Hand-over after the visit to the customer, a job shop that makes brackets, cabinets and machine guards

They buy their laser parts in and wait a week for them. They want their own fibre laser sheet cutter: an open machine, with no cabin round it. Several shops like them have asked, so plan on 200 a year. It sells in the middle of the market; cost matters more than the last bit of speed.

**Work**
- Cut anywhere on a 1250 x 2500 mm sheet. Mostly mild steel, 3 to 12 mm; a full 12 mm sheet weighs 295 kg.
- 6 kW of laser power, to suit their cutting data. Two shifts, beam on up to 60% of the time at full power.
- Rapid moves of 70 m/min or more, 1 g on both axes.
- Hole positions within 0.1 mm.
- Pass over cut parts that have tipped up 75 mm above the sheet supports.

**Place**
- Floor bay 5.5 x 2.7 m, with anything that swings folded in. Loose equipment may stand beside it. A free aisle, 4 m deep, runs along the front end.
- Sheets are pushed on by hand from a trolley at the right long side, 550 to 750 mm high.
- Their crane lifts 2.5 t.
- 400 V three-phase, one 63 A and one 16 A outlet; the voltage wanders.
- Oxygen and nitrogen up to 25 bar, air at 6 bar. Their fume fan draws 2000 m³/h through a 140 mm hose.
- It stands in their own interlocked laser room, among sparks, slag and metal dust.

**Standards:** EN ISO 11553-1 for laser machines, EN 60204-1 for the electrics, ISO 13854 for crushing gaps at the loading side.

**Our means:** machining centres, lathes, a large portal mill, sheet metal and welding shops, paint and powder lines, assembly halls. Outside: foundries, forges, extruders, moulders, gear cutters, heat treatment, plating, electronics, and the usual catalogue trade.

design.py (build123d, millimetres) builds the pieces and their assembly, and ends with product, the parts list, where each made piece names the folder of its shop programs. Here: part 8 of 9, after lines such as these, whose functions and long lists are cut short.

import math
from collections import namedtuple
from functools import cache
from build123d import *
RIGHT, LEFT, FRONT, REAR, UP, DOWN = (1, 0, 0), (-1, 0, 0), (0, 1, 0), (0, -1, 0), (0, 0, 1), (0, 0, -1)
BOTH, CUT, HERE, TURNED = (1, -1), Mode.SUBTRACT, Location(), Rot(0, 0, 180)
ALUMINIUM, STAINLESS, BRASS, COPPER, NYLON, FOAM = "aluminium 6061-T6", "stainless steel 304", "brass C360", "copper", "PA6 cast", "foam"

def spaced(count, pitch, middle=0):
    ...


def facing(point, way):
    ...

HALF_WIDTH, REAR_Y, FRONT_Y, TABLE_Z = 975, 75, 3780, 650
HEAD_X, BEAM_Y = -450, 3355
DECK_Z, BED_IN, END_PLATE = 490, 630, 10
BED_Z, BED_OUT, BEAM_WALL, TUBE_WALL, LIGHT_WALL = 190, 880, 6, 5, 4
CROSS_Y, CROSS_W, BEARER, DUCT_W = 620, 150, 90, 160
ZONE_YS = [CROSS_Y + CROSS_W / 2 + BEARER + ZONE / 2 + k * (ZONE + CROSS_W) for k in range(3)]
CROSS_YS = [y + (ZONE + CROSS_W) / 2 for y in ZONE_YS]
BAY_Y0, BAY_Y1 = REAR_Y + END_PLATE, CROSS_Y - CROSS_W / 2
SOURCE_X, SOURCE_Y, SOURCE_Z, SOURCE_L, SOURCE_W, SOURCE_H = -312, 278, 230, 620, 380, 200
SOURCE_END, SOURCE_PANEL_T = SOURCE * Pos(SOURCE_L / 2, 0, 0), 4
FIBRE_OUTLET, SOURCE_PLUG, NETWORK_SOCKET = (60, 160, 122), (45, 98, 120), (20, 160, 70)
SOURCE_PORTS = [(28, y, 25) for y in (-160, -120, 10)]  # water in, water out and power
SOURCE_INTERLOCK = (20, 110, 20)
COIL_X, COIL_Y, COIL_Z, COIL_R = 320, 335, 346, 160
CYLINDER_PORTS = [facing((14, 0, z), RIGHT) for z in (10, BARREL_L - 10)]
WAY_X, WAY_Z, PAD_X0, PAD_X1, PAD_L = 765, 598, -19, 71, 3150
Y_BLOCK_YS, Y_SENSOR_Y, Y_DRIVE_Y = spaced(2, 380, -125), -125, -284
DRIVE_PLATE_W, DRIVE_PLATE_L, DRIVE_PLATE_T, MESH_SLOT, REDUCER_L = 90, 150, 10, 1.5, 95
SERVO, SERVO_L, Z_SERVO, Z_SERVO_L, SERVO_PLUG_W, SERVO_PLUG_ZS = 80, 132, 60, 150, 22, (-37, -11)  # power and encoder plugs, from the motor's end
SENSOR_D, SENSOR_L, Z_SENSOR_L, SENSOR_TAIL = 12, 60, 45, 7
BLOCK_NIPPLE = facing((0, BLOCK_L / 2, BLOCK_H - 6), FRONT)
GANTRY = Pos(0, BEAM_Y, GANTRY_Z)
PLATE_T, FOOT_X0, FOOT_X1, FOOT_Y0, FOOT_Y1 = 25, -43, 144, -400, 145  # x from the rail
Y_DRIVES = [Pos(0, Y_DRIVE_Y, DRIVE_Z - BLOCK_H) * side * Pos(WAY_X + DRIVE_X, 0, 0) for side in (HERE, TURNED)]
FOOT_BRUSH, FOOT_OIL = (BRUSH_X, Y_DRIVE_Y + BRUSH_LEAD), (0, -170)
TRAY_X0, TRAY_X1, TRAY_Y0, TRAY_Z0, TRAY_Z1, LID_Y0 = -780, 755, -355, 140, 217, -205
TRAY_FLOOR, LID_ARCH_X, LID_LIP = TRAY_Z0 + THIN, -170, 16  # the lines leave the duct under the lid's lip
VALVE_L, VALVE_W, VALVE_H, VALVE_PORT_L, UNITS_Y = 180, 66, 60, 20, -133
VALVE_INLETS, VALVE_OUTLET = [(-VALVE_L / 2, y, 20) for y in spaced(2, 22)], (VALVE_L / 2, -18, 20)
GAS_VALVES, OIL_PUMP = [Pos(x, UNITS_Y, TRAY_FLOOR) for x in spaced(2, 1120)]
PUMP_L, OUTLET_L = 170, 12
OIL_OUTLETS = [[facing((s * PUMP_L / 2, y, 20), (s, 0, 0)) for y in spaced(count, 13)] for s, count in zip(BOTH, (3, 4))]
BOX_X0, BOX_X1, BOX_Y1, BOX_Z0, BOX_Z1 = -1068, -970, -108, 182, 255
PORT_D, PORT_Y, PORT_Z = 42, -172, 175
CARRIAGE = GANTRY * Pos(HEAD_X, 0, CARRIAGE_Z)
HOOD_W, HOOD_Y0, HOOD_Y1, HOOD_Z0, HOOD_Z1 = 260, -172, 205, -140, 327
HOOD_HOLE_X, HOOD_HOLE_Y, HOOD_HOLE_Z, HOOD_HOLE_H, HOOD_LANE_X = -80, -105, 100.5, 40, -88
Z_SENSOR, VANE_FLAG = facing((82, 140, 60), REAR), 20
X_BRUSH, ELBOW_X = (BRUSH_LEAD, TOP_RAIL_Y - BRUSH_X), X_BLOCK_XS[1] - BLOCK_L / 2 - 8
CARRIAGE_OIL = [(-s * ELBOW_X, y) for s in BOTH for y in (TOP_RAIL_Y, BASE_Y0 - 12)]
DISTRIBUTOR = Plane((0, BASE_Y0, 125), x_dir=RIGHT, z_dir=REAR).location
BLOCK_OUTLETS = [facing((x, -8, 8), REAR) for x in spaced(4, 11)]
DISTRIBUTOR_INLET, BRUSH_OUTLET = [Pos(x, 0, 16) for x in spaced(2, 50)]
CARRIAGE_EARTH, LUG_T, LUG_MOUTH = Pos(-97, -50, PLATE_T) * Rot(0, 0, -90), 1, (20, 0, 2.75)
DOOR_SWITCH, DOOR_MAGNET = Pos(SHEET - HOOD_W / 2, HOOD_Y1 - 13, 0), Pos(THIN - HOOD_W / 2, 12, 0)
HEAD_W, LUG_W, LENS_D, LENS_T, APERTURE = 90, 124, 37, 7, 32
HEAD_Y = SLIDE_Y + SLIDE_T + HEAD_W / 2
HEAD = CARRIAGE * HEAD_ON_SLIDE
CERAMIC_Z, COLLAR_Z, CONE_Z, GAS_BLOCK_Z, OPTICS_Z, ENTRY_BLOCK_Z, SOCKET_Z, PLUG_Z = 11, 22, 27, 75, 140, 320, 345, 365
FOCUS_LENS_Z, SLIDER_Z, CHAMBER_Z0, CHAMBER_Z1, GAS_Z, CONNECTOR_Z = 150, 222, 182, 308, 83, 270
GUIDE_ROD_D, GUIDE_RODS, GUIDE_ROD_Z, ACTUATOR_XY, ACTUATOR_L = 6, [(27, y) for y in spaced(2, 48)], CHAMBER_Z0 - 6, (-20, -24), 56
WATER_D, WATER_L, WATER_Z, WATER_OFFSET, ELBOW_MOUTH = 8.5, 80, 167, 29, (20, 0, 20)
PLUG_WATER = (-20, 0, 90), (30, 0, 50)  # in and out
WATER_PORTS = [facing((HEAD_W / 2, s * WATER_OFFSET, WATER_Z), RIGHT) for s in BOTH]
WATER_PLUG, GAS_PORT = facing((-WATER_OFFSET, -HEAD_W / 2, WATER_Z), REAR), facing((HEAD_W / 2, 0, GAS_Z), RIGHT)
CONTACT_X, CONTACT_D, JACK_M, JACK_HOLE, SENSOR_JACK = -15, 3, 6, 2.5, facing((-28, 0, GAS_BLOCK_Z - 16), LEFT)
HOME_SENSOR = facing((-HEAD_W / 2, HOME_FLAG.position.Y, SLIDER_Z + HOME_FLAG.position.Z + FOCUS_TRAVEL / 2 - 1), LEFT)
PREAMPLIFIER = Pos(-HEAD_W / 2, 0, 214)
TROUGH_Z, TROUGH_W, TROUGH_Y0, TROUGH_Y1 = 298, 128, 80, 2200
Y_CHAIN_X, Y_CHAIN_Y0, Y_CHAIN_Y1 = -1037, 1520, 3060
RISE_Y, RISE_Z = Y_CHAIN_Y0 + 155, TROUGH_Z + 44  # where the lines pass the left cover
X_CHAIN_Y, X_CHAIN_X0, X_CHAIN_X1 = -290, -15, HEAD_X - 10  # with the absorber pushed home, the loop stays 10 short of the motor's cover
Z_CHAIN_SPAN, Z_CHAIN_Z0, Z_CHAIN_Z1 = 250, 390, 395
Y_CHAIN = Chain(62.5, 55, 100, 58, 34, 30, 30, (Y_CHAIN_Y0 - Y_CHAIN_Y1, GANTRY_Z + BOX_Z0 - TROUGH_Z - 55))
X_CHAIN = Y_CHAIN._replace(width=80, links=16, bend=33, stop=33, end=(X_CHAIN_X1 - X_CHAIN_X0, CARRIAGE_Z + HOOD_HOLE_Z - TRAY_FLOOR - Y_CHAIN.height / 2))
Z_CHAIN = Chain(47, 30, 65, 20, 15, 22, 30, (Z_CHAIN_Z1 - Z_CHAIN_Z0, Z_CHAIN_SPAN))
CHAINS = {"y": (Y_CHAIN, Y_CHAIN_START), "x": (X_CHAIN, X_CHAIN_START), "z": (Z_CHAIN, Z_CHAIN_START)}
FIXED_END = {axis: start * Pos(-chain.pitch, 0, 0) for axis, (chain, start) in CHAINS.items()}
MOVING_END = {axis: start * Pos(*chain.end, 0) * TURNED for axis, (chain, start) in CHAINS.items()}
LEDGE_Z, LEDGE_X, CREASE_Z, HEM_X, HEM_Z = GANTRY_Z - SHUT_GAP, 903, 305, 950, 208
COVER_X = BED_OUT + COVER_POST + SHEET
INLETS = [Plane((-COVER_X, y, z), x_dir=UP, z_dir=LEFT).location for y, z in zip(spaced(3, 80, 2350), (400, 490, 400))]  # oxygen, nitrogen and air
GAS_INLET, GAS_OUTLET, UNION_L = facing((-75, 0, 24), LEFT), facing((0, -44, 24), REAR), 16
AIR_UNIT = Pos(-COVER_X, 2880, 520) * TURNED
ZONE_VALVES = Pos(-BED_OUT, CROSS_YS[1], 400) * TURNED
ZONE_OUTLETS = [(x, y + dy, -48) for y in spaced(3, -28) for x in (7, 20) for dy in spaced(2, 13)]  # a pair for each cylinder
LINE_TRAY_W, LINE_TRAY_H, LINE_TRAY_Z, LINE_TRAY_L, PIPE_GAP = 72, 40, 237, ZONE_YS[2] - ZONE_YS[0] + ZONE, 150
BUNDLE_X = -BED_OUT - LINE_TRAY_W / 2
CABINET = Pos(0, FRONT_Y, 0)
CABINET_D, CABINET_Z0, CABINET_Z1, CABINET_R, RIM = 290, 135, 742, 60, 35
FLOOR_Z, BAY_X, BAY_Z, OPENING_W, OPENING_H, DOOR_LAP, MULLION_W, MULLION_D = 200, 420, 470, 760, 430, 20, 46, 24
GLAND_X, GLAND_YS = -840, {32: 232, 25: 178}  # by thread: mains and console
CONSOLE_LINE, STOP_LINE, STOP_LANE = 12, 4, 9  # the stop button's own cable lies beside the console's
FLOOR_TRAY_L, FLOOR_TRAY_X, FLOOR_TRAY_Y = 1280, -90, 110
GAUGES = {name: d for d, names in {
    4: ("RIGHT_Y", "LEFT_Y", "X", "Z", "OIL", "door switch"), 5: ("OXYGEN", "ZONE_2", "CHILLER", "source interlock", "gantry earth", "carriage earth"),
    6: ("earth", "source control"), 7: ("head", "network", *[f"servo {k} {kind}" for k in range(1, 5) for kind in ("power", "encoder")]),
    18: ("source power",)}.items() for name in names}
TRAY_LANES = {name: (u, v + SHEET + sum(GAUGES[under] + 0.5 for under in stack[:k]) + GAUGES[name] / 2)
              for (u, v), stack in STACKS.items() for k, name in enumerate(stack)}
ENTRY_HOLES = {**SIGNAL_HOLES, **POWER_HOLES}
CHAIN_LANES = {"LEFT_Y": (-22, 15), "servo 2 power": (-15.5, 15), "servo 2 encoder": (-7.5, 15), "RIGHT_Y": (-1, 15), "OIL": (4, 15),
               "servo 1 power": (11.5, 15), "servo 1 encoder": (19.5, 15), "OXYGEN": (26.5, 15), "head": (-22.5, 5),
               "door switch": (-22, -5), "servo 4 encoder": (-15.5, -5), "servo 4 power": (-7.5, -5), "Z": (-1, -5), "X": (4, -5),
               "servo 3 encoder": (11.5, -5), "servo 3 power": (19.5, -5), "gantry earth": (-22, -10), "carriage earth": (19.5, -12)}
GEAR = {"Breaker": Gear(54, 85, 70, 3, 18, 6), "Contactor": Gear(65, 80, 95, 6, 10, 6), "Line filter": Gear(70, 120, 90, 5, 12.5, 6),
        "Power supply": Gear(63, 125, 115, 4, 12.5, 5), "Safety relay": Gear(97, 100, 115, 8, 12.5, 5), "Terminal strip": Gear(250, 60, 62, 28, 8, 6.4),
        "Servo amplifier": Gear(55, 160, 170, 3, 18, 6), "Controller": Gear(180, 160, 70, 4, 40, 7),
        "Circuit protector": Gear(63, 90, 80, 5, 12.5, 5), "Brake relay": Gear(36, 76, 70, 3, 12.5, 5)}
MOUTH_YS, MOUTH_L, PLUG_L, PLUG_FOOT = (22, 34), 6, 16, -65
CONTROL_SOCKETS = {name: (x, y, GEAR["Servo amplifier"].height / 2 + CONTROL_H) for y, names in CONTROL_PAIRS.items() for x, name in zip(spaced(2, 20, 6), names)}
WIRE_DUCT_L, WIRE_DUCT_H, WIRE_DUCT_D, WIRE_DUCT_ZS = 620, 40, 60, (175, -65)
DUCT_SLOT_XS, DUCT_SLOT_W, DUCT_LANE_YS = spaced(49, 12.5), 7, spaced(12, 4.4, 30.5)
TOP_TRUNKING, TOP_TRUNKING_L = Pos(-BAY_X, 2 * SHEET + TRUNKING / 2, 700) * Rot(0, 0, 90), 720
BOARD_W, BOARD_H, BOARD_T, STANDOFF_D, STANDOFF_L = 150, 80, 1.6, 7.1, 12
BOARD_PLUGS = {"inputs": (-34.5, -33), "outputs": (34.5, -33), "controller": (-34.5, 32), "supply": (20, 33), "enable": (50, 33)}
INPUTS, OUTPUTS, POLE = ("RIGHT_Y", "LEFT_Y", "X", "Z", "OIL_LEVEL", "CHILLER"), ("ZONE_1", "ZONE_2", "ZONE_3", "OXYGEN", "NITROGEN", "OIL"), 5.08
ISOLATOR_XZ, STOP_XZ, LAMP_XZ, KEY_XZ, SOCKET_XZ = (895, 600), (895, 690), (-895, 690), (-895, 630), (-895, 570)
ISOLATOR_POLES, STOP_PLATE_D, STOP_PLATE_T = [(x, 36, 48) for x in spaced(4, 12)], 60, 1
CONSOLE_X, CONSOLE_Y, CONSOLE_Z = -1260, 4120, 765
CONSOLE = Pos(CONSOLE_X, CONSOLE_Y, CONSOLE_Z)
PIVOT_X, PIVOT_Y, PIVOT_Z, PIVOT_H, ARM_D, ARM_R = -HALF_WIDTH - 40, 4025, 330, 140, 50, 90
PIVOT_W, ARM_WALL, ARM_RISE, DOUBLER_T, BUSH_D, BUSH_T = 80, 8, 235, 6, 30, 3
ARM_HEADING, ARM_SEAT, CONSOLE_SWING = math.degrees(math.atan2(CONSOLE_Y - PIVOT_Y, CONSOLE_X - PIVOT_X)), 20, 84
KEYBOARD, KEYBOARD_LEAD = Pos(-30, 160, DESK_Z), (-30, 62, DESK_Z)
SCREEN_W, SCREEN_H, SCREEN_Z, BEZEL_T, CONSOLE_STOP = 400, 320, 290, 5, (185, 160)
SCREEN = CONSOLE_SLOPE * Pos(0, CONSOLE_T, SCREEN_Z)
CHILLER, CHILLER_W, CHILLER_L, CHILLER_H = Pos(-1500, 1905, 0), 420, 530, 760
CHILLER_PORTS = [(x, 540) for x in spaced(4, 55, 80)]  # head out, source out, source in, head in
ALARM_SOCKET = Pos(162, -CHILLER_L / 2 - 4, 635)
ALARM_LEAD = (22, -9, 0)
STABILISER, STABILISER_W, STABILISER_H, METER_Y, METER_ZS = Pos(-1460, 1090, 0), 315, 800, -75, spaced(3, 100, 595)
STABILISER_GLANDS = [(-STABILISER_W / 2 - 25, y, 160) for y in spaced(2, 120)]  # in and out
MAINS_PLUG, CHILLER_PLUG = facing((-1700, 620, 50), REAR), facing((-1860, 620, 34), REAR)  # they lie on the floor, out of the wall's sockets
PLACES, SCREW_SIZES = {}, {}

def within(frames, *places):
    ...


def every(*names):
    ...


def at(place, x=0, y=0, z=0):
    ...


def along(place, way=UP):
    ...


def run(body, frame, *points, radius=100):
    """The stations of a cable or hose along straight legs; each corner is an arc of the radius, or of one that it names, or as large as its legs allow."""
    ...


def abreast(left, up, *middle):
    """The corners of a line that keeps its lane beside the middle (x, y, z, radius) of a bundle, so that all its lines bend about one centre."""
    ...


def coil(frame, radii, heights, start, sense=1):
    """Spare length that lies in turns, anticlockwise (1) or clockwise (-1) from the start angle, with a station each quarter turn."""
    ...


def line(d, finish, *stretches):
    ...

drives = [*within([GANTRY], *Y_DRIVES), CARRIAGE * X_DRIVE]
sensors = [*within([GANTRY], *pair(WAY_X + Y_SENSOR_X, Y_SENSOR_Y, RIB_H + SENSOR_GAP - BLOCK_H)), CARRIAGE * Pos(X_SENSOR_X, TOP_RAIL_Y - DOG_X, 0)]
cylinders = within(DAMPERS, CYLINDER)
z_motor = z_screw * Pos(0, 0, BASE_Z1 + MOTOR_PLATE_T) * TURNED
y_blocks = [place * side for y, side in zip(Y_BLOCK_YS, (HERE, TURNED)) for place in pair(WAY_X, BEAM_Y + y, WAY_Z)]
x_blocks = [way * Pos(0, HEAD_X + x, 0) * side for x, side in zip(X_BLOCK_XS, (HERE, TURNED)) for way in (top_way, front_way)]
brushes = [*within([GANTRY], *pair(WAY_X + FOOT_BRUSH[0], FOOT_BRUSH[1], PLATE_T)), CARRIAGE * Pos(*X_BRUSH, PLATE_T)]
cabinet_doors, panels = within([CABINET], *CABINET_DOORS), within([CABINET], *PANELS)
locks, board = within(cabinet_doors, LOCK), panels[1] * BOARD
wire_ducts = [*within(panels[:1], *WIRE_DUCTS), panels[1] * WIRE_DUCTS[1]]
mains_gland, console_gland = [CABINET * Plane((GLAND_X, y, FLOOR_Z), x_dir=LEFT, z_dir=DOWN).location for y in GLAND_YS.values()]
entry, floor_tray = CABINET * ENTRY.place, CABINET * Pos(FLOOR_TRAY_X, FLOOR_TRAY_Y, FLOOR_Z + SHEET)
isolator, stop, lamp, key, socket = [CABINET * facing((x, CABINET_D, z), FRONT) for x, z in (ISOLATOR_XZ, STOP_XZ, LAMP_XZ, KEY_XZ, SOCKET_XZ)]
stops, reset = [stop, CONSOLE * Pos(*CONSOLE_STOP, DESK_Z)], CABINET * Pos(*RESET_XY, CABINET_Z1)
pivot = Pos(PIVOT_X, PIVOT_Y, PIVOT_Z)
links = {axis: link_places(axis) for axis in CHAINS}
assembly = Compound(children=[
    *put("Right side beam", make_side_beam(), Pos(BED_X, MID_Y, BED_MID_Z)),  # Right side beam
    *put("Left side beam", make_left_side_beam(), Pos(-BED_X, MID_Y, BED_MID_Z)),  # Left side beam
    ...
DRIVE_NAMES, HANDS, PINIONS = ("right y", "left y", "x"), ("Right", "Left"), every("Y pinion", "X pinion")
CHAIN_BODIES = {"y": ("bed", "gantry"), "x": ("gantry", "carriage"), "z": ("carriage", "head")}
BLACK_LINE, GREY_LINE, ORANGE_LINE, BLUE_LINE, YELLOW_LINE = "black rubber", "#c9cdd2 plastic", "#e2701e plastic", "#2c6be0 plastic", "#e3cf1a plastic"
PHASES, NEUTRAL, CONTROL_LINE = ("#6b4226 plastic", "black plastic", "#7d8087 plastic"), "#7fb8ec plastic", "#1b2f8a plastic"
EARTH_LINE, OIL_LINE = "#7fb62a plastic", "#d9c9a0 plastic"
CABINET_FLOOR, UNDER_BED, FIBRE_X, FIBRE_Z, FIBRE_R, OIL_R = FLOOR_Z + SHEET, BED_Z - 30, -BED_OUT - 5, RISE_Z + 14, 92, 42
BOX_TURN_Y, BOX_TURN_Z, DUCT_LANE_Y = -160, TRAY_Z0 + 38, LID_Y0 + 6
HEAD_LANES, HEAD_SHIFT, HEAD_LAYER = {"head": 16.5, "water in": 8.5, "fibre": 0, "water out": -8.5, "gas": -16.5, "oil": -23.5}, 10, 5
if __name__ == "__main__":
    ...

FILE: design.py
    HOSE_LANES, JUMPER_LANE = {"water in": 19.5, "fibre": 28, "water out": 36.5}, (12.5, -7)
    HOOD_TURN_R, HOOD_TURN_Y = 87, -121
    # Out of the line tray, three power cables cross to their lanes in the chain in layers of their own
    CROSSING_Z, CROSSING_LAYERS = LINE_TRAY_Z + LINE_TRAY_H + 16, {"servo 4 power": 5, "servo 2 power": 23, "servo 1 power": 23}
    TRAY_REAR, TRAY_FRONT = spaced(2, LINE_TRAY_L, ZONE_YS[1])
    # The safety relay's terminals above and below, and the signals' ways of the terminal strip
    RELAY_POLES = {1: ("24 V", "key", "room", "lamp", "stop", "reset", "coils", "mirrors"), -1: ("enable", "status", "STO", "spare", "source", "door", "console stop", "gas")}
    STRIP_WAYS = {"console stop": 2, "fan": 3, "source": 5, "door": 6, "gas": 8, "OXYGEN": 9}
    COIL_POLE, MIRROR_POLE = 0, 5  # of a contactor, beside its four main poles

    def in_chain(axis, u, v):
        middle = CHAINS[axis][0].pitch / 2
        owners = [CHAIN_BODIES[axis][0], *[f"{axis} link {k + 1}" for k in range(len(links[axis]))], CHAIN_BODIES[axis][1]]
        return [[body, at(link, middle, v, u), along(link, RIGHT)] for body, link in zip(owners, [FIXED_END[axis], *links[axis], MOVING_END[axis]])]

    def in_trough(u, v, y):
        return Y_CHAIN_X - u, y, TROUGH_Z + Y_CHAIN.height / 2 + v

    def through_chain(axis, u, v, before, after):
        """A line from its corners before a chain to those after it."""
        (fixed, moving), (first, *inside, last) = CHAIN_BODIES[axis], in_chain(axis, u, v)
        return [*run(fixed, HERE, *before, first[1]), *inside, *run(moving, HERE, last[1], *after)]

    def on(frame, *points):
        return [(*at(frame, *point[:3]), *point[3:]) for point in points]

    def to_gantry(u, v, before, *after):
        return through_chain("y", u, v, before, on(GANTRY, *after))

    def round_motor(u, v, *middle):
        """From the Y chain round the left motor."""
        start = at(GANTRY.inverse() * MOVING_END["y"], Y_CHAIN.pitch / 2)
        return abreast(u, -v, start, (Y_CHAIN_X, BOX_TURN_Y, start[2], BOX_TURN_Y - start[1]), *middle)[1:]

    def in_duct(u, v, x):
        """Along the floor of the gantry's duct, behind valves and pump."""
        high, low = BOX_TURN_Z - 3, TRAY_FLOOR + 3.5 + v
        return round_motor(u, v, (TRAY_X0 - 110, BOX_TURN_Y, high), (TRAY_X0 + 10, BOX_TURN_Y, high, 60), (TRAY_X0 + 95, DUCT_LANE_Y, low, 60), (x, DUCT_LANE_Y, low))

    def across_gantry(u, v, lane, before):
        """From the Y chain under the lip of the tray's lid to a lane of the X chain."""
        y, z = X_CHAIN_Y - lane, TRAY_FLOOR + X_CHAIN.height / 2 - v
        slant = round_motor(u, v, (TRAY_X0 - 120, BOX_TURN_Y, BOX_TURN_Z, 120), (TRAY_X0 + 40, BOX_TURN_Y - 70, BOX_TURN_Z))
        return to_gantry(u, v, before, *slant, (TRAY_X0 + 260, y, BOX_TURN_Z - v), (LID_ARCH_X - 200, y, z), (X_CHAIN_X0 - 100, y, z))

    def to_carriage(u, v, *after, before=()):
        z = TRAY_FLOOR + X_CHAIN.height / 2 + v
        return through_chain("x", u, v, on(GANTRY, *before or [(X_CHAIN_X0 - 60, X_CHAIN_Y - u, z)]), on(CARRIAGE, *after))

    def in_hood(u, v, y, radius=30, x=HOOD_LANE_X, bend=104):
        """From the X chain in an S through the hood's corner."""
        start = X_CHAIN_X1 - HEAD_X - X_CHAIN.pitch / 2
        plan = (start, X_CHAIN_Y), *[(start - HOOD_TURN_R, turn_y, HOOD_TURN_R) for turn_y in (X_CHAIN_Y, HOOD_Y0 - 1)], (HOOD_LANE_X, HOOD_TURN_Y, bend), (x, y, radius)
        return abreast(u, -v, *[(*point[:2], HOOD_HOLE_Z, *point[2:]) for point in plan])[1:]

    def under_z_chain(u, v):
        return [(-u, HEAD_Y - Z_CHAIN_SPAN + v, z) for z in (HOOD_Z1 - 15, Z_CHAIN_Z0 - Z_CHAIN.pitch)]

    def to_head(name, *after, before=()):
        """Up before the X motor, and over the Z chain."""
        u = HEAD_LANES[name]
        rise = *in_hood(u + HEAD_SHIFT, -HEAD_LAYER, HEAD_Y - Z_CHAIN_SPAN + 22, FIBRE_R), *under_z_chain(u, 0)
        return [*to_carriage(u + HEAD_SHIFT, -HEAD_LAYER, *rise, before=before)[:-1],
                *through_chain("z", u, 0, on(CARRIAGE, rise[-1]), on(HEAD, (-u, 0, PLUG_Z + 140), *after))]

    def joins_head_lines(name, x):
        return x, X_CHAIN_Y - HEAD_LANES[name] - HEAD_SHIFT, TRAY_FLOOR + X_CHAIN.height / 2 - HEAD_LAYER

    def terminal(copy, x, y, z):
        name, number = copy.rsplit("-", 1)
        return at(PLACES[name][int(number) - 1], x, y, z)

    def pole(copy, k, side, row=0):
        """The way out of a pole above (1) or below (-1)."""
        gear = GEAR[copy.rsplit("-", 1)[0]]
        return [terminal(copy, spaced(gear.poles, gear.pitch)[k], MOUTH_YS[row], side * (gear.height / 2 + out)) for out in (-MOUTH_L, 9)]

    def relay_pole(name):
        side = 1 if name in RELAY_POLES[1] else -1
        return pole(RELAY, RELAY_POLES[side].index(name), side)

    def control(amplifier, name, rise):
        """The way up out of an amplifier's control socket."""
        x, y, z = CONTROL_SOCKETS[name]
        return [terminal(amplifier, x, y, z + out) for out in (-MOUTH_L, rise)]

    def z_control(name, rise, x):
        """From a control socket of the Z amplifier down beside it."""
        mouth, top = control("Servo amplifier-4", name, rise)
        low = at(panels[1], x, MOUTH_YS[1], 0)
        return [mouth, top, (low[0], *top[1:]), low]

    def lug_lead(lug, reach):
        return [at(lug * Pos(LUG_MOUTH), x) for x in (reach, 0)]

    def plug(copy, k):
        """The way down from a plug on the front of an amplifier or the controller."""
        gear = GEAR[copy.rsplit("-", 1)[0]]
        return [terminal(copy, spaced(gear.poles, gear.pitch)[k], gear.depth + PLUG_L / 2, PLUG_FOOT - drop) for drop in (0, 120)]

    def board_plug(name):
        """The way out of a plug of the interface board, toward the wire duct."""
        x, y = BOARD_PLUGS[name]
        return [at(board, x, y, BOARD_T), at(board, x, y, 21), at(board, x, y + 24, 21)]

    def board_pole(name):
        """The way out of one of the board's inputs or outputs."""
        row, signals = ("inputs", INPUTS) if name in INPUTS else ("outputs", OUTPUTS)
        x, y = BOARD_PLUGS[row]
        return out_of(board * Pos(x + spaced(len(signals), POLE)[signals.index(name)], y), BOARD_T, 21)

    def under_strip(k):
        start = pole(STRIP, k, -1)[0]
        return [start, (*start[:2], start[2] - 28)]

    def in_tray(name, y):
        u, v = TRAY_LANES[name]
        return BUNDLE_X - u, y, LINE_TRAY_Z + v

    def from_cabinet(name, start):
        """Over the floor tray and down on its stack, the thin lines on top last; then up, and out through its hole in the entry frame."""
        d, (u, v), (x, _, z), (hole_x, _, hole_z) = GAUGES[name], TRAY_LANES[name], start[-1], at(entry, *ENTRY_HOLES[name])
        y, low, left, late = floor_tray.position.Y + u, CABINET_FLOOR + v, BUNDLE_X - hole_x, 24 * (name in ("LEFT_Y", "RIGHT_Y", "OIL", "ZONE_2"))
        rise_x, high = BUNDLE_X + 215, (floor_tray.position.Y + left, hole_z)
        way = [(rise_x, y, low, 60), (BUNDLE_X + 80, *high, 60), (hole_x, *high, 60 + left), (hole_x, FRONT_Y - 30, hole_z)]
        if x > FLOOR_TRAY_X + FLOOR_TRAY_L / 2:
            return [*start, (*start[-1][:2], CABINET_FLOOR + d / 2, 3 * d), (FLOOR_TRAY_X + FLOOR_TRAY_L / 2 + 20, y, low, 3 * d), *way]
        if x < rise_x + 60:
            return [*[(*point, 3.5 * d) for point in (*start, (x, high[0], z), (x, *high))], *way[2:]]
        return [*[(*point, 3.5 * d) for point in (*start, (x, y, min(z, CABINET_FLOOR + 107) + late), (x - 8 * late, y, low))], *way]

    def along_tray(name, start, end):
        return [*from_cabinet(name, start), in_tray(name, TRAY_FRONT + 25), in_tray(name, end)]

    def to_trough(name, start):
        """Up over the line tray's divider into the order of the chain, and slantwise through the notch in the left side cover."""
        (u, v), way, high = CHAIN_LANES[name], along_tray(name, start, RISE_Y + 560), RISE_Z - 11
        over = CROSSING_Z + CROSSING_LAYERS.get(name, v)
        middle = (BUNDLE_X, RISE_Y + 170, CROSSING_Z + 10), (BUNDLE_X, RISE_Y + 25, high, 50), (Y_CHAIN_X, RISE_Y - 80, high, 50), in_trough(0, 0, Y_CHAIN_Y0)
        return [*way, (way[-1][0], RISE_Y + 420, over), (BUNDLE_X - u, RISE_Y + 290, over), *abreast(-u, v, *middle)[:-1]]

    def gantry_cable(name, finish, start, *after):
        return line(GAUGES[name], finish, to_gantry(*CHAIN_LANES[name], to_trough(name, start), *after))

    def duct_cable(name, finish, start, x, *after):
        return gantry_cable(name, finish, start, *in_duct(*CHAIN_LANES[name], x), *after)

    def left_cable(name, finish, start, y, radius, *after):
        u, v = CHAIN_LANES[name]
        return gantry_cable(name, finish, start, (Y_CHAIN_X - u, y, BOX_Z0 - Y_CHAIN.height / 2 - v, radius), *after)

    def carriage_cable(name, finish, start, y, *after, **turn):
        u, v = CHAIN_LANES[name]
        return line(GAUGES[name], finish, across_gantry(u, v, 5 - u, to_trough(name, start)), to_carriage(5 - u, -v, *in_hood(5 - u, -v, y, **turn), *after))

    def head_hose(name, d, finish, before, *after, spare=()):
        return line(d, finish, spare, across_gantry(HOSE_LANES[name], HEAD_LAYER, HEAD_LANES[name] + HEAD_SHIFT, before), to_head(name, *after))

    def bed_cable(name, finish, start, end, *after):
        return line(GAUGES[name], finish, run("bed", HERE, *along_tray(name, start, end), *after))

    def source_cable(name, finish, start, x, *after):
        """A signal line from the end of the line tray under the left side beam into the rear bay."""
        (u, v), y, z = TRAY_LANES[name], BAY_Y1 - 45, UNDER_BED - 14
        middle = (BUNDLE_X, y + 65, z, 50), (BUNDLE_X, y, z, 48), (x, y, z)
        return bed_cable(name, finish, start, TRAY_REAR - 120, *abreast(-u, 1.5 * v, *middle), *after)

    def chiller_port(k, out, down):
        return at(CHILLER, CHILLER_PORTS[k][0], -CHILLER_L / 2 - out, CHILLER_PORTS[k][1] - down)

    def over_wall(name):
        """Over the outer wall of the chain's trough."""
        u = HOSE_LANES[name]
        return [(Y_CHAIN_X - u, RISE_Y + 400 - 3 * u, TROUGH_Z + 60), in_trough(u, HEAD_LAYER, RISE_Y + 130)]

    duct_lanes = {(z, y): [] for z in WIRE_DUCT_ZS for y in DUCT_LANE_YS}

    def nearest_slot(duct, to):
        return min((at(place, x)[0] for place in wire_ducts if place.position.Z == BAY_Z + duct for x in DUCT_SLOT_XS), key=lambda x: abs(x - to))

    def link_wire(d, finish, duct, *ends):
        """A wire that enters a duct by the nearest slot, or by its open end, and lies in a lane that is free."""
        xs = [nearest_slot(duct, end[-1][0]) for end in ends]
        free = [y for y in DUCT_LANE_YS if all(max(xs) < a or b < min(xs) for a, b in duct_lanes[duct, y])]
        lane = min(free, key=lambda y: sum((panels[0].position.Y + y - end[-1][1]) ** 2 for end in ends))
        duct_lanes[duct, lane].append(sorted(xs))
        y, z, tails = panels[0].position.Y + lane, BAY_Z + duct + 4 * (d > 5) * (-1) ** DUCT_LANE_YS.index(lane), []  # thick wires lie staggered
        for end, x in zip(ends, xs):
            aside, above = end[-1][0] - x, end[-1][2] - z
            way_in = [(x, y, z + math.copysign(WIRE_DUCT_H / 2 + 4, above)), (x, y, z)] if abs(aside) < DUCT_SLOT_W else [(x + math.copysign(30, aside), y, z)]
            tails.append([*end, *way_in])
        return line(d, finish, run("bed", HERE, *tails[0], *[point for point in tails[1][::-1] if point not in tails[0]], radius=3.5 * d))

    def earth_wire(unit, k, lane, *before):
        """Rises straight through the lower duct to a unit's earth terminal."""
        end, out = pole(unit, k, -1, 1)
        x = nearest_slot(WIRE_DUCT_ZS[1], end[0])
        duct_lanes[WIRE_DUCT_ZS[1], lane].append((x, x))
        through = [(x, panels[0].position.Y + lane, BAY_Z + z) for z in spaced(2, WIRE_DUCT_H + 8, WIRE_DUCT_ZS[1])]
        return line(3.5, EARTH_LINE, run("bed", HERE, *before, *through, out, end, radius=25))

    def amplifier_earth(k):
        """From the terminal strip along the floor, behind the floor tray."""
        unit, (start, low), y = f"Servo amplifier-{k + 1}", under_strip(16 - k), FRONT_Y + 52 + 4.5 * k
        x = pole(unit, 2, -1)[0][0]
        return earth_wire(unit, 2, DUCT_LANE_YS[8], start, low, (start[0], y, CABINET_FLOOR + 2), (x, y, CABINET_FLOOR + 2))

    def from_post(place, k):
        """From a device on the left post through the top trunking."""
        x, y, z = at(CABINET * TOP_TRUNKING, 0, TOP_TRUNKING_L / 2 + 20, 7 - 7 * k)
        return [at(place, z=-30), at(place, z=-90), (place.position.X, y, z), (x + TOP_TRUNKING_L + 40, y, z)]

    def to_door(k, start, y, *after):
        """From the terminal strip along the floor, and in a slack loop past the hinge to a door."""
        x, y, (start_x, _, low) = BOTH[k] * (BAY_X + OPENING_W / 2 - 20), FRONT_Y + y, start[-1]
        return [*run("bed", HERE, start[0], (*start[0][:2], low - 14), (start_x, y, low - 14), (start_x, y, CABINET_FLOOR + 2), (x, y, CABINET_FLOOR + 2),
                     (x, y, BAY_Z - 170), radius=25), *run(f"{HANDS[k].lower()} door", HERE, *after, radius=40)]

    def air_tubes(zone):
        """Copper pipes, which spatter cannot burn, from a zone's valve under the side beam, a cross arm and the duct to its two cylinders."""
        ports = sorted(within(cylinders[2 * zone:2 * zone + 2], *CYLINDER_PORTS), key=lambda port: port.position.X / abs(port.position.Y - CROSS_YS[1]))
        outlets = [at(ZONE_VALVES, *outlet) for outlet in ZONE_OUTLETS[4 * zone:4 * zone + 4]]
        outlets = sorted([(y + (x + BED_OUT + 13.5) / 2, x, y, z) for x, y, z in outlets], reverse=ZONE_YS[zone] > CROSS_YS[1])
        wall, low = -BED_OUT - 4, BED_Z - 3.5 - 7 * (zone % 2)
        return [line(6, COPPER, run("bed", HERE, (x, y, z), (x, y, z - 13), (wall, lane_y, z - 48), (wall, lane_y, low - 55), (-BED_IN, lane_y, low), (lane_x, lane_y, low),
                                    (lane_x, end_y + math.copysign(70, y - end_y), low), (end_x, end_y, low - 10), at(port, z=4), radius=60))
                for (lane_y, x, y, z), lane_x, port in zip(outlets, spaced(4, 14), ports) for end_x, end_y, _ in [at(port)]]

    def to_elbow(port):
        x, y, z = at(port, *ELBOW_MOUTH)
        return (x, y, SOCKET_Z), (x, y, z)

    def servo_plug(frame, motor, size, length, k, side, reach):
        """The way into the side of a servo's power (0) or encoder (1) plug."""
        return [at(frame.inverse() * motor, side * (SERVO_PLUG_W / 2 + out), size / 2 + 6, length + SERVO_PLUG_ZS[k]) for out in (reach, 0)]

    def rack_plug(n, k, side, reach):
        return servo_plug((GANTRY, GANTRY, CARRIAGE)[n], drives[n] * Pos(0, 0, REDUCER_L), SERVO, SERVO_L, k, side, reach)

    def out_of(port, *reaches):
        return [at(port, z=reach) for reach in reaches]

    def to_sensor(frame, k, reach):
        return out_of(frame.inverse() * sensors[k] * Pos(0, 0, SENSOR_L + SENSOR_TAIL), reach, 0)

    def end_port(y, z):
        """Through the end of the gantry's duct."""
        return [(TRAY_X1 + x, PORT_Y + y, PORT_Z + z) for x in (-25, 25)]

    def foot_oil(side, k):
        """From the pump along the duct to a foot plate: to its brush (0), its rear block (1) or its front block (2)."""
        s, lane, outlet = BOTH[side], 4.5 * (k - 1), OIL_PUMP * OIL_OUTLETS[side][k]
        if side:
            y, z = DUCT_LANE_Y + 18 + lane, TRAY_FLOOR + 10
            way = [(OIL_PUMP.position.X - 250, y, z), (TRAY_X0 + 120, y, z), (TRAY_X0 + 70, y - 25, z + 12), (TRAY_X0 - 22, y - 25, z + 19), (TRAY_X0 - 22, y - 25, 100)]
        else:
            y, z = PORT_Y + lane + 3, PORT_Z - 12
            way = [(TRAY_X1 - 25, y, z), (TRAY_X1 + 42, y, z), (TRAY_X1 + 42, y, 100)]
        if k:
            nipple = at(GANTRY.inverse() * y_blocks[2 * (k - 1) + side] * BLOCK_NIPPLE, z=12)
            end = [(s * WAY_X, FOOT_OIL[1] + 2 * lane - 4.5, z) for z in (50, nipple[2])] + [nipple]
        else:
            end = out_of(GANTRY.inverse() * brushes[side], 35, 18)
        return line(4, OIL_LINE, run("gantry", GANTRY, *out_of(outlet, OUTLET_L, OUTLET_L + 20), *way, *end, radius=OIL_R))

    def block_oil(k, outlet):
        """From the distributor through the carriage plate to the elbow of an X block."""
        x, y, z = at(CARRIAGE.inverse() * x_blocks[k] * BLOCK_NIPPLE, z=8)
        start, below = out_of(DISTRIBUTOR * BLOCK_OUTLETS[outlet], OUTLET_L, 34), [(*CARRIAGE_OIL[k], -20), (x, y, z + 40)] * (k % 2)
        return line(4, OIL_LINE, run("carriage", CARRIAGE, *start, (*CARRIAGE_OIL[k], 35), *below, (x, y, z + 4), radius=OIL_R))

    def console_cable(d, lane, start, *after):
        """Over the floor tray, out through the gland, and up the console's arm."""
        beside, (x, _, z) = Pos(0, lane, 0), start[-1]
        below = [at(console_gland, z=-85), at(console_gland, z=FLOOR_Z + 60 - CABINET_Z0), at(pivot, z=CABINET_Z0 - 60 - PIVOT_Z), at(pivot)]
        inside = [at(CABINET, *point) for point in ((x, GLAND_YS[25], z), (x, GLAND_YS[25], CABINET_FLOOR + 6), (GLAND_X + 170, GLAND_YS[25], CABINET_FLOOR + 6))]
        arm = [at(pivot, z=ARM_SEAT), at(pivot, z=ARM_SEAT + ARM_RISE), (CONSOLE_X, CONSOLE_Y, PIVOT_Z + ARM_SEAT + ARM_RISE)]
        return line(d, BLACK_LINE, run("bed", HERE, *start, *on(beside, *inside[not lane:], *below), radius=45), run("console", HERE, *on(beside, *arm), *after, radius=ARM_R))

    valve_inlets, valve_outlet = [GAS_VALVES * facing(port, LEFT) for port in VALVE_INLETS], GAS_VALVES * facing(VALVE_OUTLET, RIGHT)
    oil_feed, chiller_cord = OIL_PUMP * OIL_OUTLETS[1][3], at(CHILLER, -CHILLER_W / 2, -150, 160)
    source_ports, spare = [at(SOURCE_END, *port) for port in SOURCE_PORTS], Pos(COIL_X, COIL_Y, COIL_Z)
    fibre_outlet, source_plug, network_socket = [SOURCE_END * Pos(point) for point in (FIBRE_OUTLET, SOURCE_PLUG, NETWORK_SOCKET)]
    mains_in, mains_out = [at(STABILISER, *gland) for gland in STABILISER_GLANDS]
    isolator_poles = [[terminal("Isolator body-1", *point) for point in ((x, y - MOUTH_L, z), (x, y + 29 + 0.8 * x, z), (-60, y + 29 + 0.8 * x, z + 150 + 0.6 * x))]
                      for x, y, z in ISOLATOR_POLES]
    upper_duct, lower_duct = WIRE_DUCT_ZS
    earth_lugs, amplifiers, alarm_lead = PLACES["Earth lug"], every("Servo amplifier"), CHILLER * ALARM_SOCKET * Pos(ALARM_LEAD)
    controller_bus = pole("Controller-1", 0, 1, 1)[0]
    MAINS_CORE, SOURCE_CORE, MAIN_EARTH_WAY = 5.8, 4.5, 27  # 10 and 6 mm2, and the earth block of the supply
    STRIP, RELAY, SUPPLY, PROTECTOR, BRAKE_RELAY, LINE_FILTER = every("Terminal strip", "Safety relay", "Power supply", "Circuit protector", "Brake relay", "Line filter")
    unit_earths = [*[amplifier_earth(k) for k in range(4)], earth_wire(SUPPLY, 0, DUCT_LANE_YS[5], *pole(STRIP, 0, 1, 1))]

    # Supplies: 400 V three-phase, 35 A (source 27, axes 7, controls 1), from the wall through the stabiliser (43 A) to the isolator, which trips at 40 A.
    # Breaker-3 (32 A) feeds the laser source through Contactor-2. Breaker-1 (16 A) feeds the four servo amplifiers (230 V between a phase and neutral,
    # 3 x 750 W and 400 W); their phases and their neutral pass the line filter and Contactor-1. The chiller (400 V, 10 A) has a plug of its own.
    # Breaker-2 (6 A) feeds the power supply (24 V, 10 A), and this the circuit protector, whose channels feed the interface board with its sensors (2 A),
    # controller and screen (6 A), the Z brake (1 A), the filter fan (1 A), and the safety relay with coils and gas valves (2 A).
    # In the cabinet each phase and the neutral is a wire of its own; every other cable carries both poles or all phases, and each power cable an earth core.
    # Bed, gantry, carriage, cabinet, both doors, each amplifier, the line filter and the power supply have an earth wire of their own from the terminal strip.
    # The earth core of the source's cable leaves its sheath under Contactor-2, and goes unswitched to the earth block of the supply.
    # The height sensor's signal returns from the sheet through the slats, the combs' bare slots and the table's braid to the bed, and from the terminal
    # strip through the carriage's wire and a jumper in the Z chain to the head.
    # Amplifiers 1 to 4 drive right Y, left Y, X and Z: an orange power cable and a black encoder cable each, through the chains. While amplifier 4 holds
    # the slide its brake output pulls in the brake relay, whose contact sends 24 V to its brake feed, and so to the brake's pair in the Z power cable.
    # The interface board reads the limit sensors, the oil level and the chiller's alarm contact, and switches gas valves, zone valves, oil pump
    # and the source's enable.
    # The cables of zone valves, oil pump and gas valves fan out to several poles, the last with its supply to the safety relay's way of the terminal strip,
    # and with the proportional valve's set value and the pressure switches to the controller; each is drawn to one pole
    # The controller serves the board and the amplifiers, height sensor and focus actuator through the head cable, the source through the two grey
    # cables, and screen, keyboard and the remote's receiver through the console arm.
    # Both stop buttons, the head door's switch, the key switch and the socket for the room's interlock are wired into the safety relay's loop (24 V).
    # Two of its instant contacts close the two channels of the source's interlock, through a cable of their own; the board's enable relay lies in series.
    # When the loop opens, the beam and the gas valves' supply drop at once, whatever the controller does, and this brakes the axes; 0.3 s later the amplifiers'
    # safe torque off, looped from one to the next, and both contactors drop. The reset button acts only through both contactors' mirror contacts.
    # The emission lamp burns while the relay holds.
    # Gas: oxygen and nitrogen, up to 25 bar, through their regulators to the valve unit on the gantry, and from it to the head.
    # Air: 6 bar from the shop through the air unit to three zone valves; each opens the two dampers of its zone, and shuts them when it drops.
    # Oil: the pump meters it to the Y blocks, the racks' brushes and, through the distributor, the X blocks; Z blocks and ball nut are greased at the head door.
    cables = [
        # delivery fibre
        head_hose("fibre", 9, YELLOW_LINE,
                  [at(spare, -60, -118, 57), at(spare, -250, -118, 57), (COIL_X - 250, 330, BED_Z - 10), (SOURCE_X + 50, BAY_Y1, BED_Z - 6), (FIBRE_X, BAY_Y1, BED_Z - 6),
                   (FIBRE_X, BAY_Y1 + 140, BED_Z - 6), *[(FIBRE_X - 4, y, LINE_TRAY_Z + 27) for y in (BAY_Y1 + 230, RISE_Y - 400)], (FIBRE_X, RISE_Y - 100, FIBRE_Z),
                   *[(x, RISE_Y + 72, FIBRE_Z, FIBRE_R) for x in (FIBRE_X, FIBRE_X - 2 * FIBRE_R)], (FIBRE_X - 2 * FIBRE_R, RISE_Y - 53, FIBRE_Z, FIBRE_R),
                   in_trough(HOSE_LANES["fibre"], HEAD_LAYER, RISE_Y - 99)], (0, 0, PLUG_Z + 115),
                  spare=[*run("bed", HERE, at(fibre_outlet), at(fibre_outlet, 40), at(spare, -100, COIL_R, 5), at(spare, -40, COIL_R, 5)),
                         *coil(spare, [COIL_R - 14 * (k // 4 % 4) for k in range(31)], [5 + 0.8 * k + 2 * min(max(k - 10, 0), 10) + 6 * (k > 29) for k in range(31)], 90, -1)]),
        # water for the head, through fibre plug and housing in turn; the spare length of the return lies round the chiller's fan
        head_hose("water in", 6, BLUE_LINE, [chiller_port(0, 40, 0), chiller_port(0, 170, 0), chiller_port(0, 240, 515), at(CHILLER, 320, -440, 25), at(CHILLER, 320, 110, 3),
                                             at(CHILLER, 320, 110, TROUGH_Z + 60), *over_wall("water in")], *[at(Pos(PLUG_WATER[0]), z=PLUG_Z + z) for z in (12, 0)]),
        head_hose("water out", 6, BLUE_LINE, [at(CHILLER, -195, 20, CHILLER_H + 52), at(CHILLER, -110, -150, CHILLER_H + 55), at(CHILLER, 240, -215, CHILLER_H + 28),
                                              at(CHILLER, 290, 40, TROUGH_Z + 70), *over_wall("water out")], (25, WATER_OFFSET, PLUG_Z + 70), *to_elbow(WATER_PORTS[0]),
                  spare=[*run("bed", HERE, chiller_port(3, 25, 40), chiller_port(3, 25, 536), at(CHILLER, 290, -290, 4), at(CHILLER, 290, 330, 4), at(CHILLER, -40, 330, 4),
                              at(CHILLER, -40, 310, CHILLER_H + 25), at(CHILLER, -100, 215, CHILLER_H + 8), radius=65),
                         *coil(CHILLER * Pos(0, 25, CHILLER_H), [205] * 13, [5 + 1.8 * k for k in range(13)], 135)]),
        line(6, BLUE_LINE, run("head", HEAD, *[at(Pos(PLUG_WATER[1]), z=PLUG_Z - z) for z in (0, 25)], *to_elbow(WATER_PORTS[1]))),
        # water for the source
        *[line(18, GREY_LINE, run("bed", HERE, chiller_port(k, 25, 40), chiller_port(k, 25, 531), (-1240 + 40 * k, 1330, 9), (-1240 + 40 * k, y, 9), (x, y, 9), (x, y, z), radius=180))
          for k, (x, y, z) in zip((1, 2), source_ports)],
        # oxygen and nitrogen from their regulators along the trough to the valves, cutting gas to the head
        *[line(8, finish, to_gantry(u, -5, [*out_of(inlet * GAS_OUTLET, 0, reach), (Y_CHAIN_X - u, y, TROUGH_Z + 4), (Y_CHAIN_X - u, RISE_Y + 100, TROUGH_Z + 4), in_trough(u, -5, RISE_Y)],
                                    *round_motor(u, -5, (TRAY_X0 - 120, BOX_TURN_Y, BOX_TURN_Z), (TRAY_X0 + 20, BOX_TURN_Y, BOX_TURN_Z)), *out_of(port, VALVE_PORT_L + 25, VALVE_PORT_L)))
          for finish, u, reach, y, inlet, port in zip((BLUE_LINE, BLACK_LINE), (28, 36.5), (40, 130), (1950, 2060), INLETS, valve_inlets)],
        line(8, BLACK_LINE, to_head("gas", (50, 0, PLUG_Z + 85), *to_elbow(GAS_PORT),
                                    before=[*out_of(valve_outlet, VALVE_PORT_L, VALVE_PORT_L + 45), joins_head_lines("gas", LID_ARCH_X - 110)])),
        # head cable
        line(GAUGES["head"], BLACK_LINE, across_gantry(*CHAIN_LANES["head"], HEAD_LANES["head"] + HEAD_SHIFT, to_trough("head", plug("Controller-1", 3))),
             to_head("head", (-40, 0, PLUG_Z + 110), (-95, 0, ENTRY_BLOCK_Z + 15), (-95, 0, CONNECTOR_Z), (-HEAD_W / 2 - 18, 0, CONNECTOR_Z))),
        line(3, BLACK_LINE, run("head", HEAD, (6 - HEAD_W / 2, 0, CONNECTOR_Z), *[(ACTUATOR_XY[0] - 4, y, CONNECTOR_Z + 2) for y in (0, ACTUATOR_XY[1] + 10)])),

        line(3, BLACK_LINE, run("head", HEAD, at(SENSOR_JACK, z=10), at(SENSOR_JACK, z=27), at(PREAMPLIFIER, -10, -8, -60), at(PREAMPLIFIER, -10, -8, -28), radius=15)),
        *[line(3, BLACK_LINE, run("head", HEAD, *start, (-HEAD_W / 2 - 12, 6 * s, CONNECTOR_Z - 14), (-HEAD_W / 2 - 12, 4 * s, CONNECTOR_Z - 4), radius=10))
          for s, start in ((-1, [at(PREAMPLIFIER, -10, -8, z) for z in (28, 34)]),
                           (1, [*out_of(HOME_SENSOR, 16.5, 42), (-HEAD_W / 2 - 42, 36, 240), (-HEAD_W / 2 - 12, 36, 240)]))],
        # servo power and encoder cables: right Y, left Y, X, Z
        *[cable for k, (kind, finish) in enumerate((("power", ORANGE_LINE), ("encoder", BLACK_LINE))) for high in [REDUCER_L + SERVO_L + SERVO_PLUG_ZS[k]] for cable in (
            duct_cable(f"servo 1 {kind}", finish, plug("Servo amplifier-1", 2 - k), 660, *end_port(8 * k - 2, 6 + 3 * k),
                       *[at(Y_DRIVES[0], 0, y, high) for y in (PORT_Y - Y_DRIVE_Y + 8 * k + 22, SERVO / 2 + 12)]),
            left_cable(f"servo 2 {kind}", finish, plug("Servo amplifier-2", 2 - k), 9 * k - 224, 9 * k + 32,
                       (BOX_X1 + 22 + 12 * k, 9 * k - 224, TRAY_Z0 + 5, 30), *rack_plug(1, k, 1, 75 - 9 * k)),
            carriage_cable(f"servo 3 {kind}", finish, plug("Servo amplifier-3", 2 - k), HOOD_TURN_Y, *rack_plug(2, k, 1, 75 - 9 * k), radius=40, x=-15, bend=50),
            carriage_cable(f"servo 4 {kind}", finish, plug("Servo amplifier-4", 2 - k), 70, *servo_plug(CARRIAGE, z_motor, Z_SERVO, Z_SERVO_L, k, 1, 80 + 10 * k)))],
        # limit sensors, door switch, oil pump, gas valves and the chiller's contact
        duct_cable("RIGHT_Y", BLACK_LINE, board_pole("RIGHT_Y"), 660, *end_port(-12, -1), *to_sensor(GANTRY, 0, 125)),
        left_cable("LEFT_Y", BLACK_LINE, board_pole("LEFT_Y"), -248, 30, (Y_CHAIN_X + 22, -205, 100, 30), *to_sensor(GANTRY, 1, 58)),
        carriage_cable("X", BLACK_LINE, board_pole("X"), 10, *to_sensor(CARRIAGE, 2, 25)),
        carriage_cable("Z", BLACK_LINE, board_pole("Z"), 18, *out_of(Z_SENSOR, 110, Z_SENSOR_L + SENSOR_TAIL)),
        carriage_cable("door switch", BLACK_LINE, under_strip(STRIP_WAYS["door"]), 20, (-120, 80, 170), *[at(DOOR_SWITCH, 9, y, z) for y, z in ((-35, 175), (-35, 110), (0, 75), (0, 42))]),
        duct_cable("OIL", BLACK_LINE, board_pole("OIL"), 540, at(OIL_PUMP, 58, -60, 55), at(OIL_PUMP, 58, -24, 55)),
        duct_cable("OXYGEN", BLACK_LINE, under_strip(STRIP_WAYS["OXYGEN"]), -650, (*at(GAS_VALVES, -50, -38, 45), 30), (*at(GAS_VALVES, 0, -42, 45), 18), at(GAS_VALVES, 0, -21, 45)),
        bed_cable("CHILLER", GREY_LINE, board_pole("CHILLER"), CROSS_YS[1] + 10, (BUNDLE_X + 2, CROSS_YS[1] - 150, 3),
                  *on(CHILLER, (250, 480, 3), (250, 325, 16), (250, 200, 3), (250, -CHILLER_L / 2 - 13, 20, 50)), *on(alarm_lead, (20, 0, -450), (20, 0, 0, 18), (0, 0, 0))),
        # oil
        *[foot_oil(side, k) for side in range(2) for k in range(3)], *[block_oil(k, outlet) for k, outlet in enumerate((1, 0, 2, 3))],
        line(4, OIL_LINE, to_carriage(HEAD_LANES["oil"] + HEAD_SHIFT, -HEAD_LAYER, *in_hood(HEAD_LANES["oil"] + HEAD_SHIFT, -HEAD_LAYER, 5, OIL_R),
                                      *out_of(DISTRIBUTOR * DISTRIBUTOR_INLET, OUTLET_L + 20, OUTLET_L),
                                      before=[*out_of(oil_feed, OUTLET_L, oil_feed.position.X - LID_ARCH_X + 90), joins_head_lines("oil", LID_ARCH_X - 90)])),
        line(4, OIL_LINE, run("carriage", CARRIAGE, *out_of(DISTRIBUTOR * BRUSH_OUTLET, OUTLET_L, OUTLET_L + 20), (*X_BRUSH, 125), (*X_BRUSH, PLATE_T + 18), radius=OIL_R)),
        # air for the dampers, and the zone valves' cable
        line(6, BLUE_LINE, run("bed", HERE, at(AIR_UNIT, 25, 45), at(AIR_UNIT, 25, 250), at(INLETS[2], 120, 0, 90), *out_of(INLETS[2], 90, UNION_L), radius=60)),
        line(6, BLUE_LINE, run("bed", HERE, *out_of(INLETS[2], -UNION_L, BED_OUT + 14 - COVER_X), at(ZONE_VALVES, 14, 80))),
        *[tube for zone in range(len(ZONE_YS)) for tube in air_tubes(zone)],
        bed_cable("ZONE_2", BLACK_LINE, board_pole("ZONE_2"), CROSS_YS[1] + 110, (*in_tray("ZONE_2", CROSS_YS[1] + 110)[:2], 500, 30),
                  (*at(ZONE_VALVES, 14, -50, 100), 30), at(ZONE_VALVES, 14, -50, 50)),
        # power, interlock, control and network of the source; the power goes its own way under the rear cross member
        bed_cable("source power", BLACK_LINE, [terminal("Contactor-2", 0, 40, -40)], TRAY_REAR - 25, (BUNDLE_X + 6, TRAY_REAR - 85, HEM_Z + 14),
                  (BUNDLE_X + 6, CROSS_Y - 20, UNDER_BED - 25, 80), (-150, CROSS_Y - 20, UNDER_BED - 25), (*source_ports[2][:2], UNDER_BED - 25), source_ports[2]),
        source_cable("source interlock", YELLOW_LINE, under_strip(STRIP_WAYS["source"]), -110, (*at(SOURCE_END, *SOURCE_INTERLOCK)[:2], UNDER_BED - 7, 40), at(SOURCE_END, *SOURCE_INTERLOCK)),
        source_cable("source control", GREY_LINE, plug("Controller-1", 0), 0, (105, 300, UNDER_BED), (105, 260, COIL_Z + 85), at(spare, -40, -50, 66), at(spare, -60, 100, 68),
                     at(spare, 150, 135, 68), at(spare, 170, -60, 68), at(spare, 0, -90, 84), at(spare, -170, 40, 70), at(source_plug, 40), at(source_plug)),
        source_cable("network", GREY_LINE, plug("Controller-1", 1), -260, (-180, 505, 430), (70, 505, 430), at(network_socket, 70, 15, 10), at(network_socket)),
        # mains to the stabiliser and from it to the isolator; the chiller's cord
        line(22, BLACK_LINE, run("bed", HERE, mains_in, (mains_in[0] - 110, *mains_in[1:]), (mains_in[0] - 110, mains_in[1] - 140, 11), at(MAINS_PLUG, z=-100), at(MAINS_PLUG))),
        line(22, BLACK_LINE, run("bed", HERE, mains_out, (-1780, *mains_out[1:]), (-1780, 1350, 11), (-1780, 2600, 11), at(mains_gland, z=FLOOR_Z - 11), at(mains_gland, z=-125),
                                 *[at(CABINET, x, GLAND_YS[32], CABINET_FLOOR + 11) for x in (GLAND_X + 280, ISOLATOR_XZ[0])],
                                 terminal("Isolator body-1", 0, -100, 40), terminal("Isolator body-1", 0, -36, 40), radius=75)),
        line(12, BLACK_LINE, run("bed", HERE, chiller_cord, (CHILLER_PLUG.position.X, *chiller_cord[1:]),
                                 *[(CHILLER_PLUG.position.X, y, 6) for y in (1500, 850)], *out_of(CHILLER_PLUG, -80, 0))),
        # console and its stop button, through the arm
        console_cable(CONSOLE_LINE, 0, plug("Controller-1", 2), at(CONSOLE, z=40), at(CONSOLE * SCREEN, 0, -25, -SCREEN_H / 2)),
        console_cable(STOP_LINE, STOP_LANE, under_strip(STRIP_WAYS["console stop"]), *on(CONSOLE, (0, STOP_LANE, 26, 15), (60, 40, 20), (CONSOLE_STOP[0] - 11, CONSOLE_STOP[1], 15))),
        line(4, BLACK_LINE, run("console", CONSOLE, at(KEYBOARD, 0, -62.5, 8), at(Pos(KEYBOARD_LEAD), z=18), at(Pos(KEYBOARD_LEAD), z=-25), (-30, 0, 15),
                                at(SCREEN, -30, -25, -SCREEN_H / 2), radius=13)),
        # in the cabinet: 400 V and 230 V
        *[link_wire(d, finish, duct, *ends) for k, finish in enumerate(PHASES) for d, duct, *ends in (
            (MAINS_CORE, upper_duct, isolator_poles[k + 1], pole("Breaker-3", k, 1, 1)), (SOURCE_CORE, lower_duct, pole("Breaker-3", k, -1), pole("Contactor-2", k + 1, 1)),
            (4, upper_duct, pole("Breaker-3", k, 1), pole("Breaker-1", k, 1)), (4, upper_duct, pole("Breaker-1", k, 1, 1), pole("Breaker-2", k, 1, 1)),
            (3.5, lower_duct, pole("Breaker-1", k, -1), pole(LINE_FILTER, k, -1)), (3.5, upper_duct, pole(LINE_FILTER, k, 1), pole("Contactor-1", k + 1, 1)),
            (3.5, lower_duct, pole("Contactor-1", k + 1, -1), pole(f"Servo amplifier-{k + 1}", 0, -1)), (3, lower_duct, pole("Breaker-2", k, -1, 1), pole(SUPPLY, k + 1, -1, 1)))],
        link_wire(3.5, PHASES[2], lower_duct, pole("Servo amplifier-3", 0, -1, 1), pole("Servo amplifier-4", 0, -1, 1)),
        link_wire(4.5, NEUTRAL, lower_duct, [*isolator_poles[0], at(panels[0], 400, 40, lower_duct)], pole(LINE_FILTER, 3, -1)),
        link_wire(3.5, NEUTRAL, upper_duct, pole(LINE_FILTER, 3, 1), pole("Contactor-1", 4, 1)), link_wire(3.5, NEUTRAL, lower_duct, pole("Contactor-1", 4, -1), pole(STRIP, 18, 1, 1)),
        *[link_wire(3.5, NEUTRAL, lower_duct, pole(f"Servo amplifier-{k + 1}", 1, -1, k % 2) if k < 4 else pole(STRIP, 18, 1), pole(f"Servo amplifier-{k}", 1, -1, k % 2)) for k in (4, 3, 2, 1)],
        # 24 V and signals
        *[link_wire(4, CONTROL_LINE, lower_duct, *ends) for ends in (
            (pole(PROTECTOR, 0, -1), board_plug("supply")), (pole(PROTECTOR, 1, -1, 1), pole("Controller-1", 3, -1, 1)),
            (board_pole("OXYGEN"), pole(STRIP, STRIP_WAYS["OXYGEN"], 1, 1)),
            (relay_pole("enable"), board_plug("enable")), (relay_pole("status"), pole("Controller-1", 2, -1)), (relay_pole("STO"), z_control("STO in", 22, 75)),
            (pole(BRAKE_RELAY, 0, 1), z_control("brake output", 40, 62.5)), (pole(BRAKE_RELAY, 1, 1), z_control("brake feed", 25, 50)),
            (pole(PROTECTOR, 2, -1), pole(BRAKE_RELAY, 2, 1)), (pole(PROTECTOR, 3, -1), pole(STRIP, STRIP_WAYS["fan"], 1)),
            *[(relay_pole(name), pole(STRIP, STRIP_WAYS[name], 1)) for name in ("source", "door", "console stop", "gas")],
            *[(pole("Contactor-1", k, -1), pole("Contactor-2", k, 1)) for k in (COIL_POLE, MIRROR_POLE)])],
        *[link_wire(4, CONTROL_LINE, upper_duct, *ends) for ends in (
            (relay_pole("reset"), [at(reset, z=-30), at(reset, z=-45), at(reset, 0, -190, -45)]), (relay_pole("stop"), [at(stop, z=STOP_PLATE_T - 30), at(stop, z=-265)]),
            (pole(SUPPLY, 1, 1, 1), pole(PROTECTOR, 0, 1, 1)), (pole(PROTECTOR, 4, 1), relay_pole("24 V")),
            (relay_pole("coils"), pole("Contactor-1", COIL_POLE, 1)), (relay_pole("mirrors"), pole("Contactor-1", MIRROR_POLE, 1)),
            (relay_pole("lamp"), from_post(lamp, 0)), (relay_pole("key"), from_post(key, 1)), (relay_pole("room"), from_post(socket, 2)))],
        link_wire(4.5, GREY_LINE, lower_duct, pole("Controller-1", 1, -1, 1), board_plug("controller")),
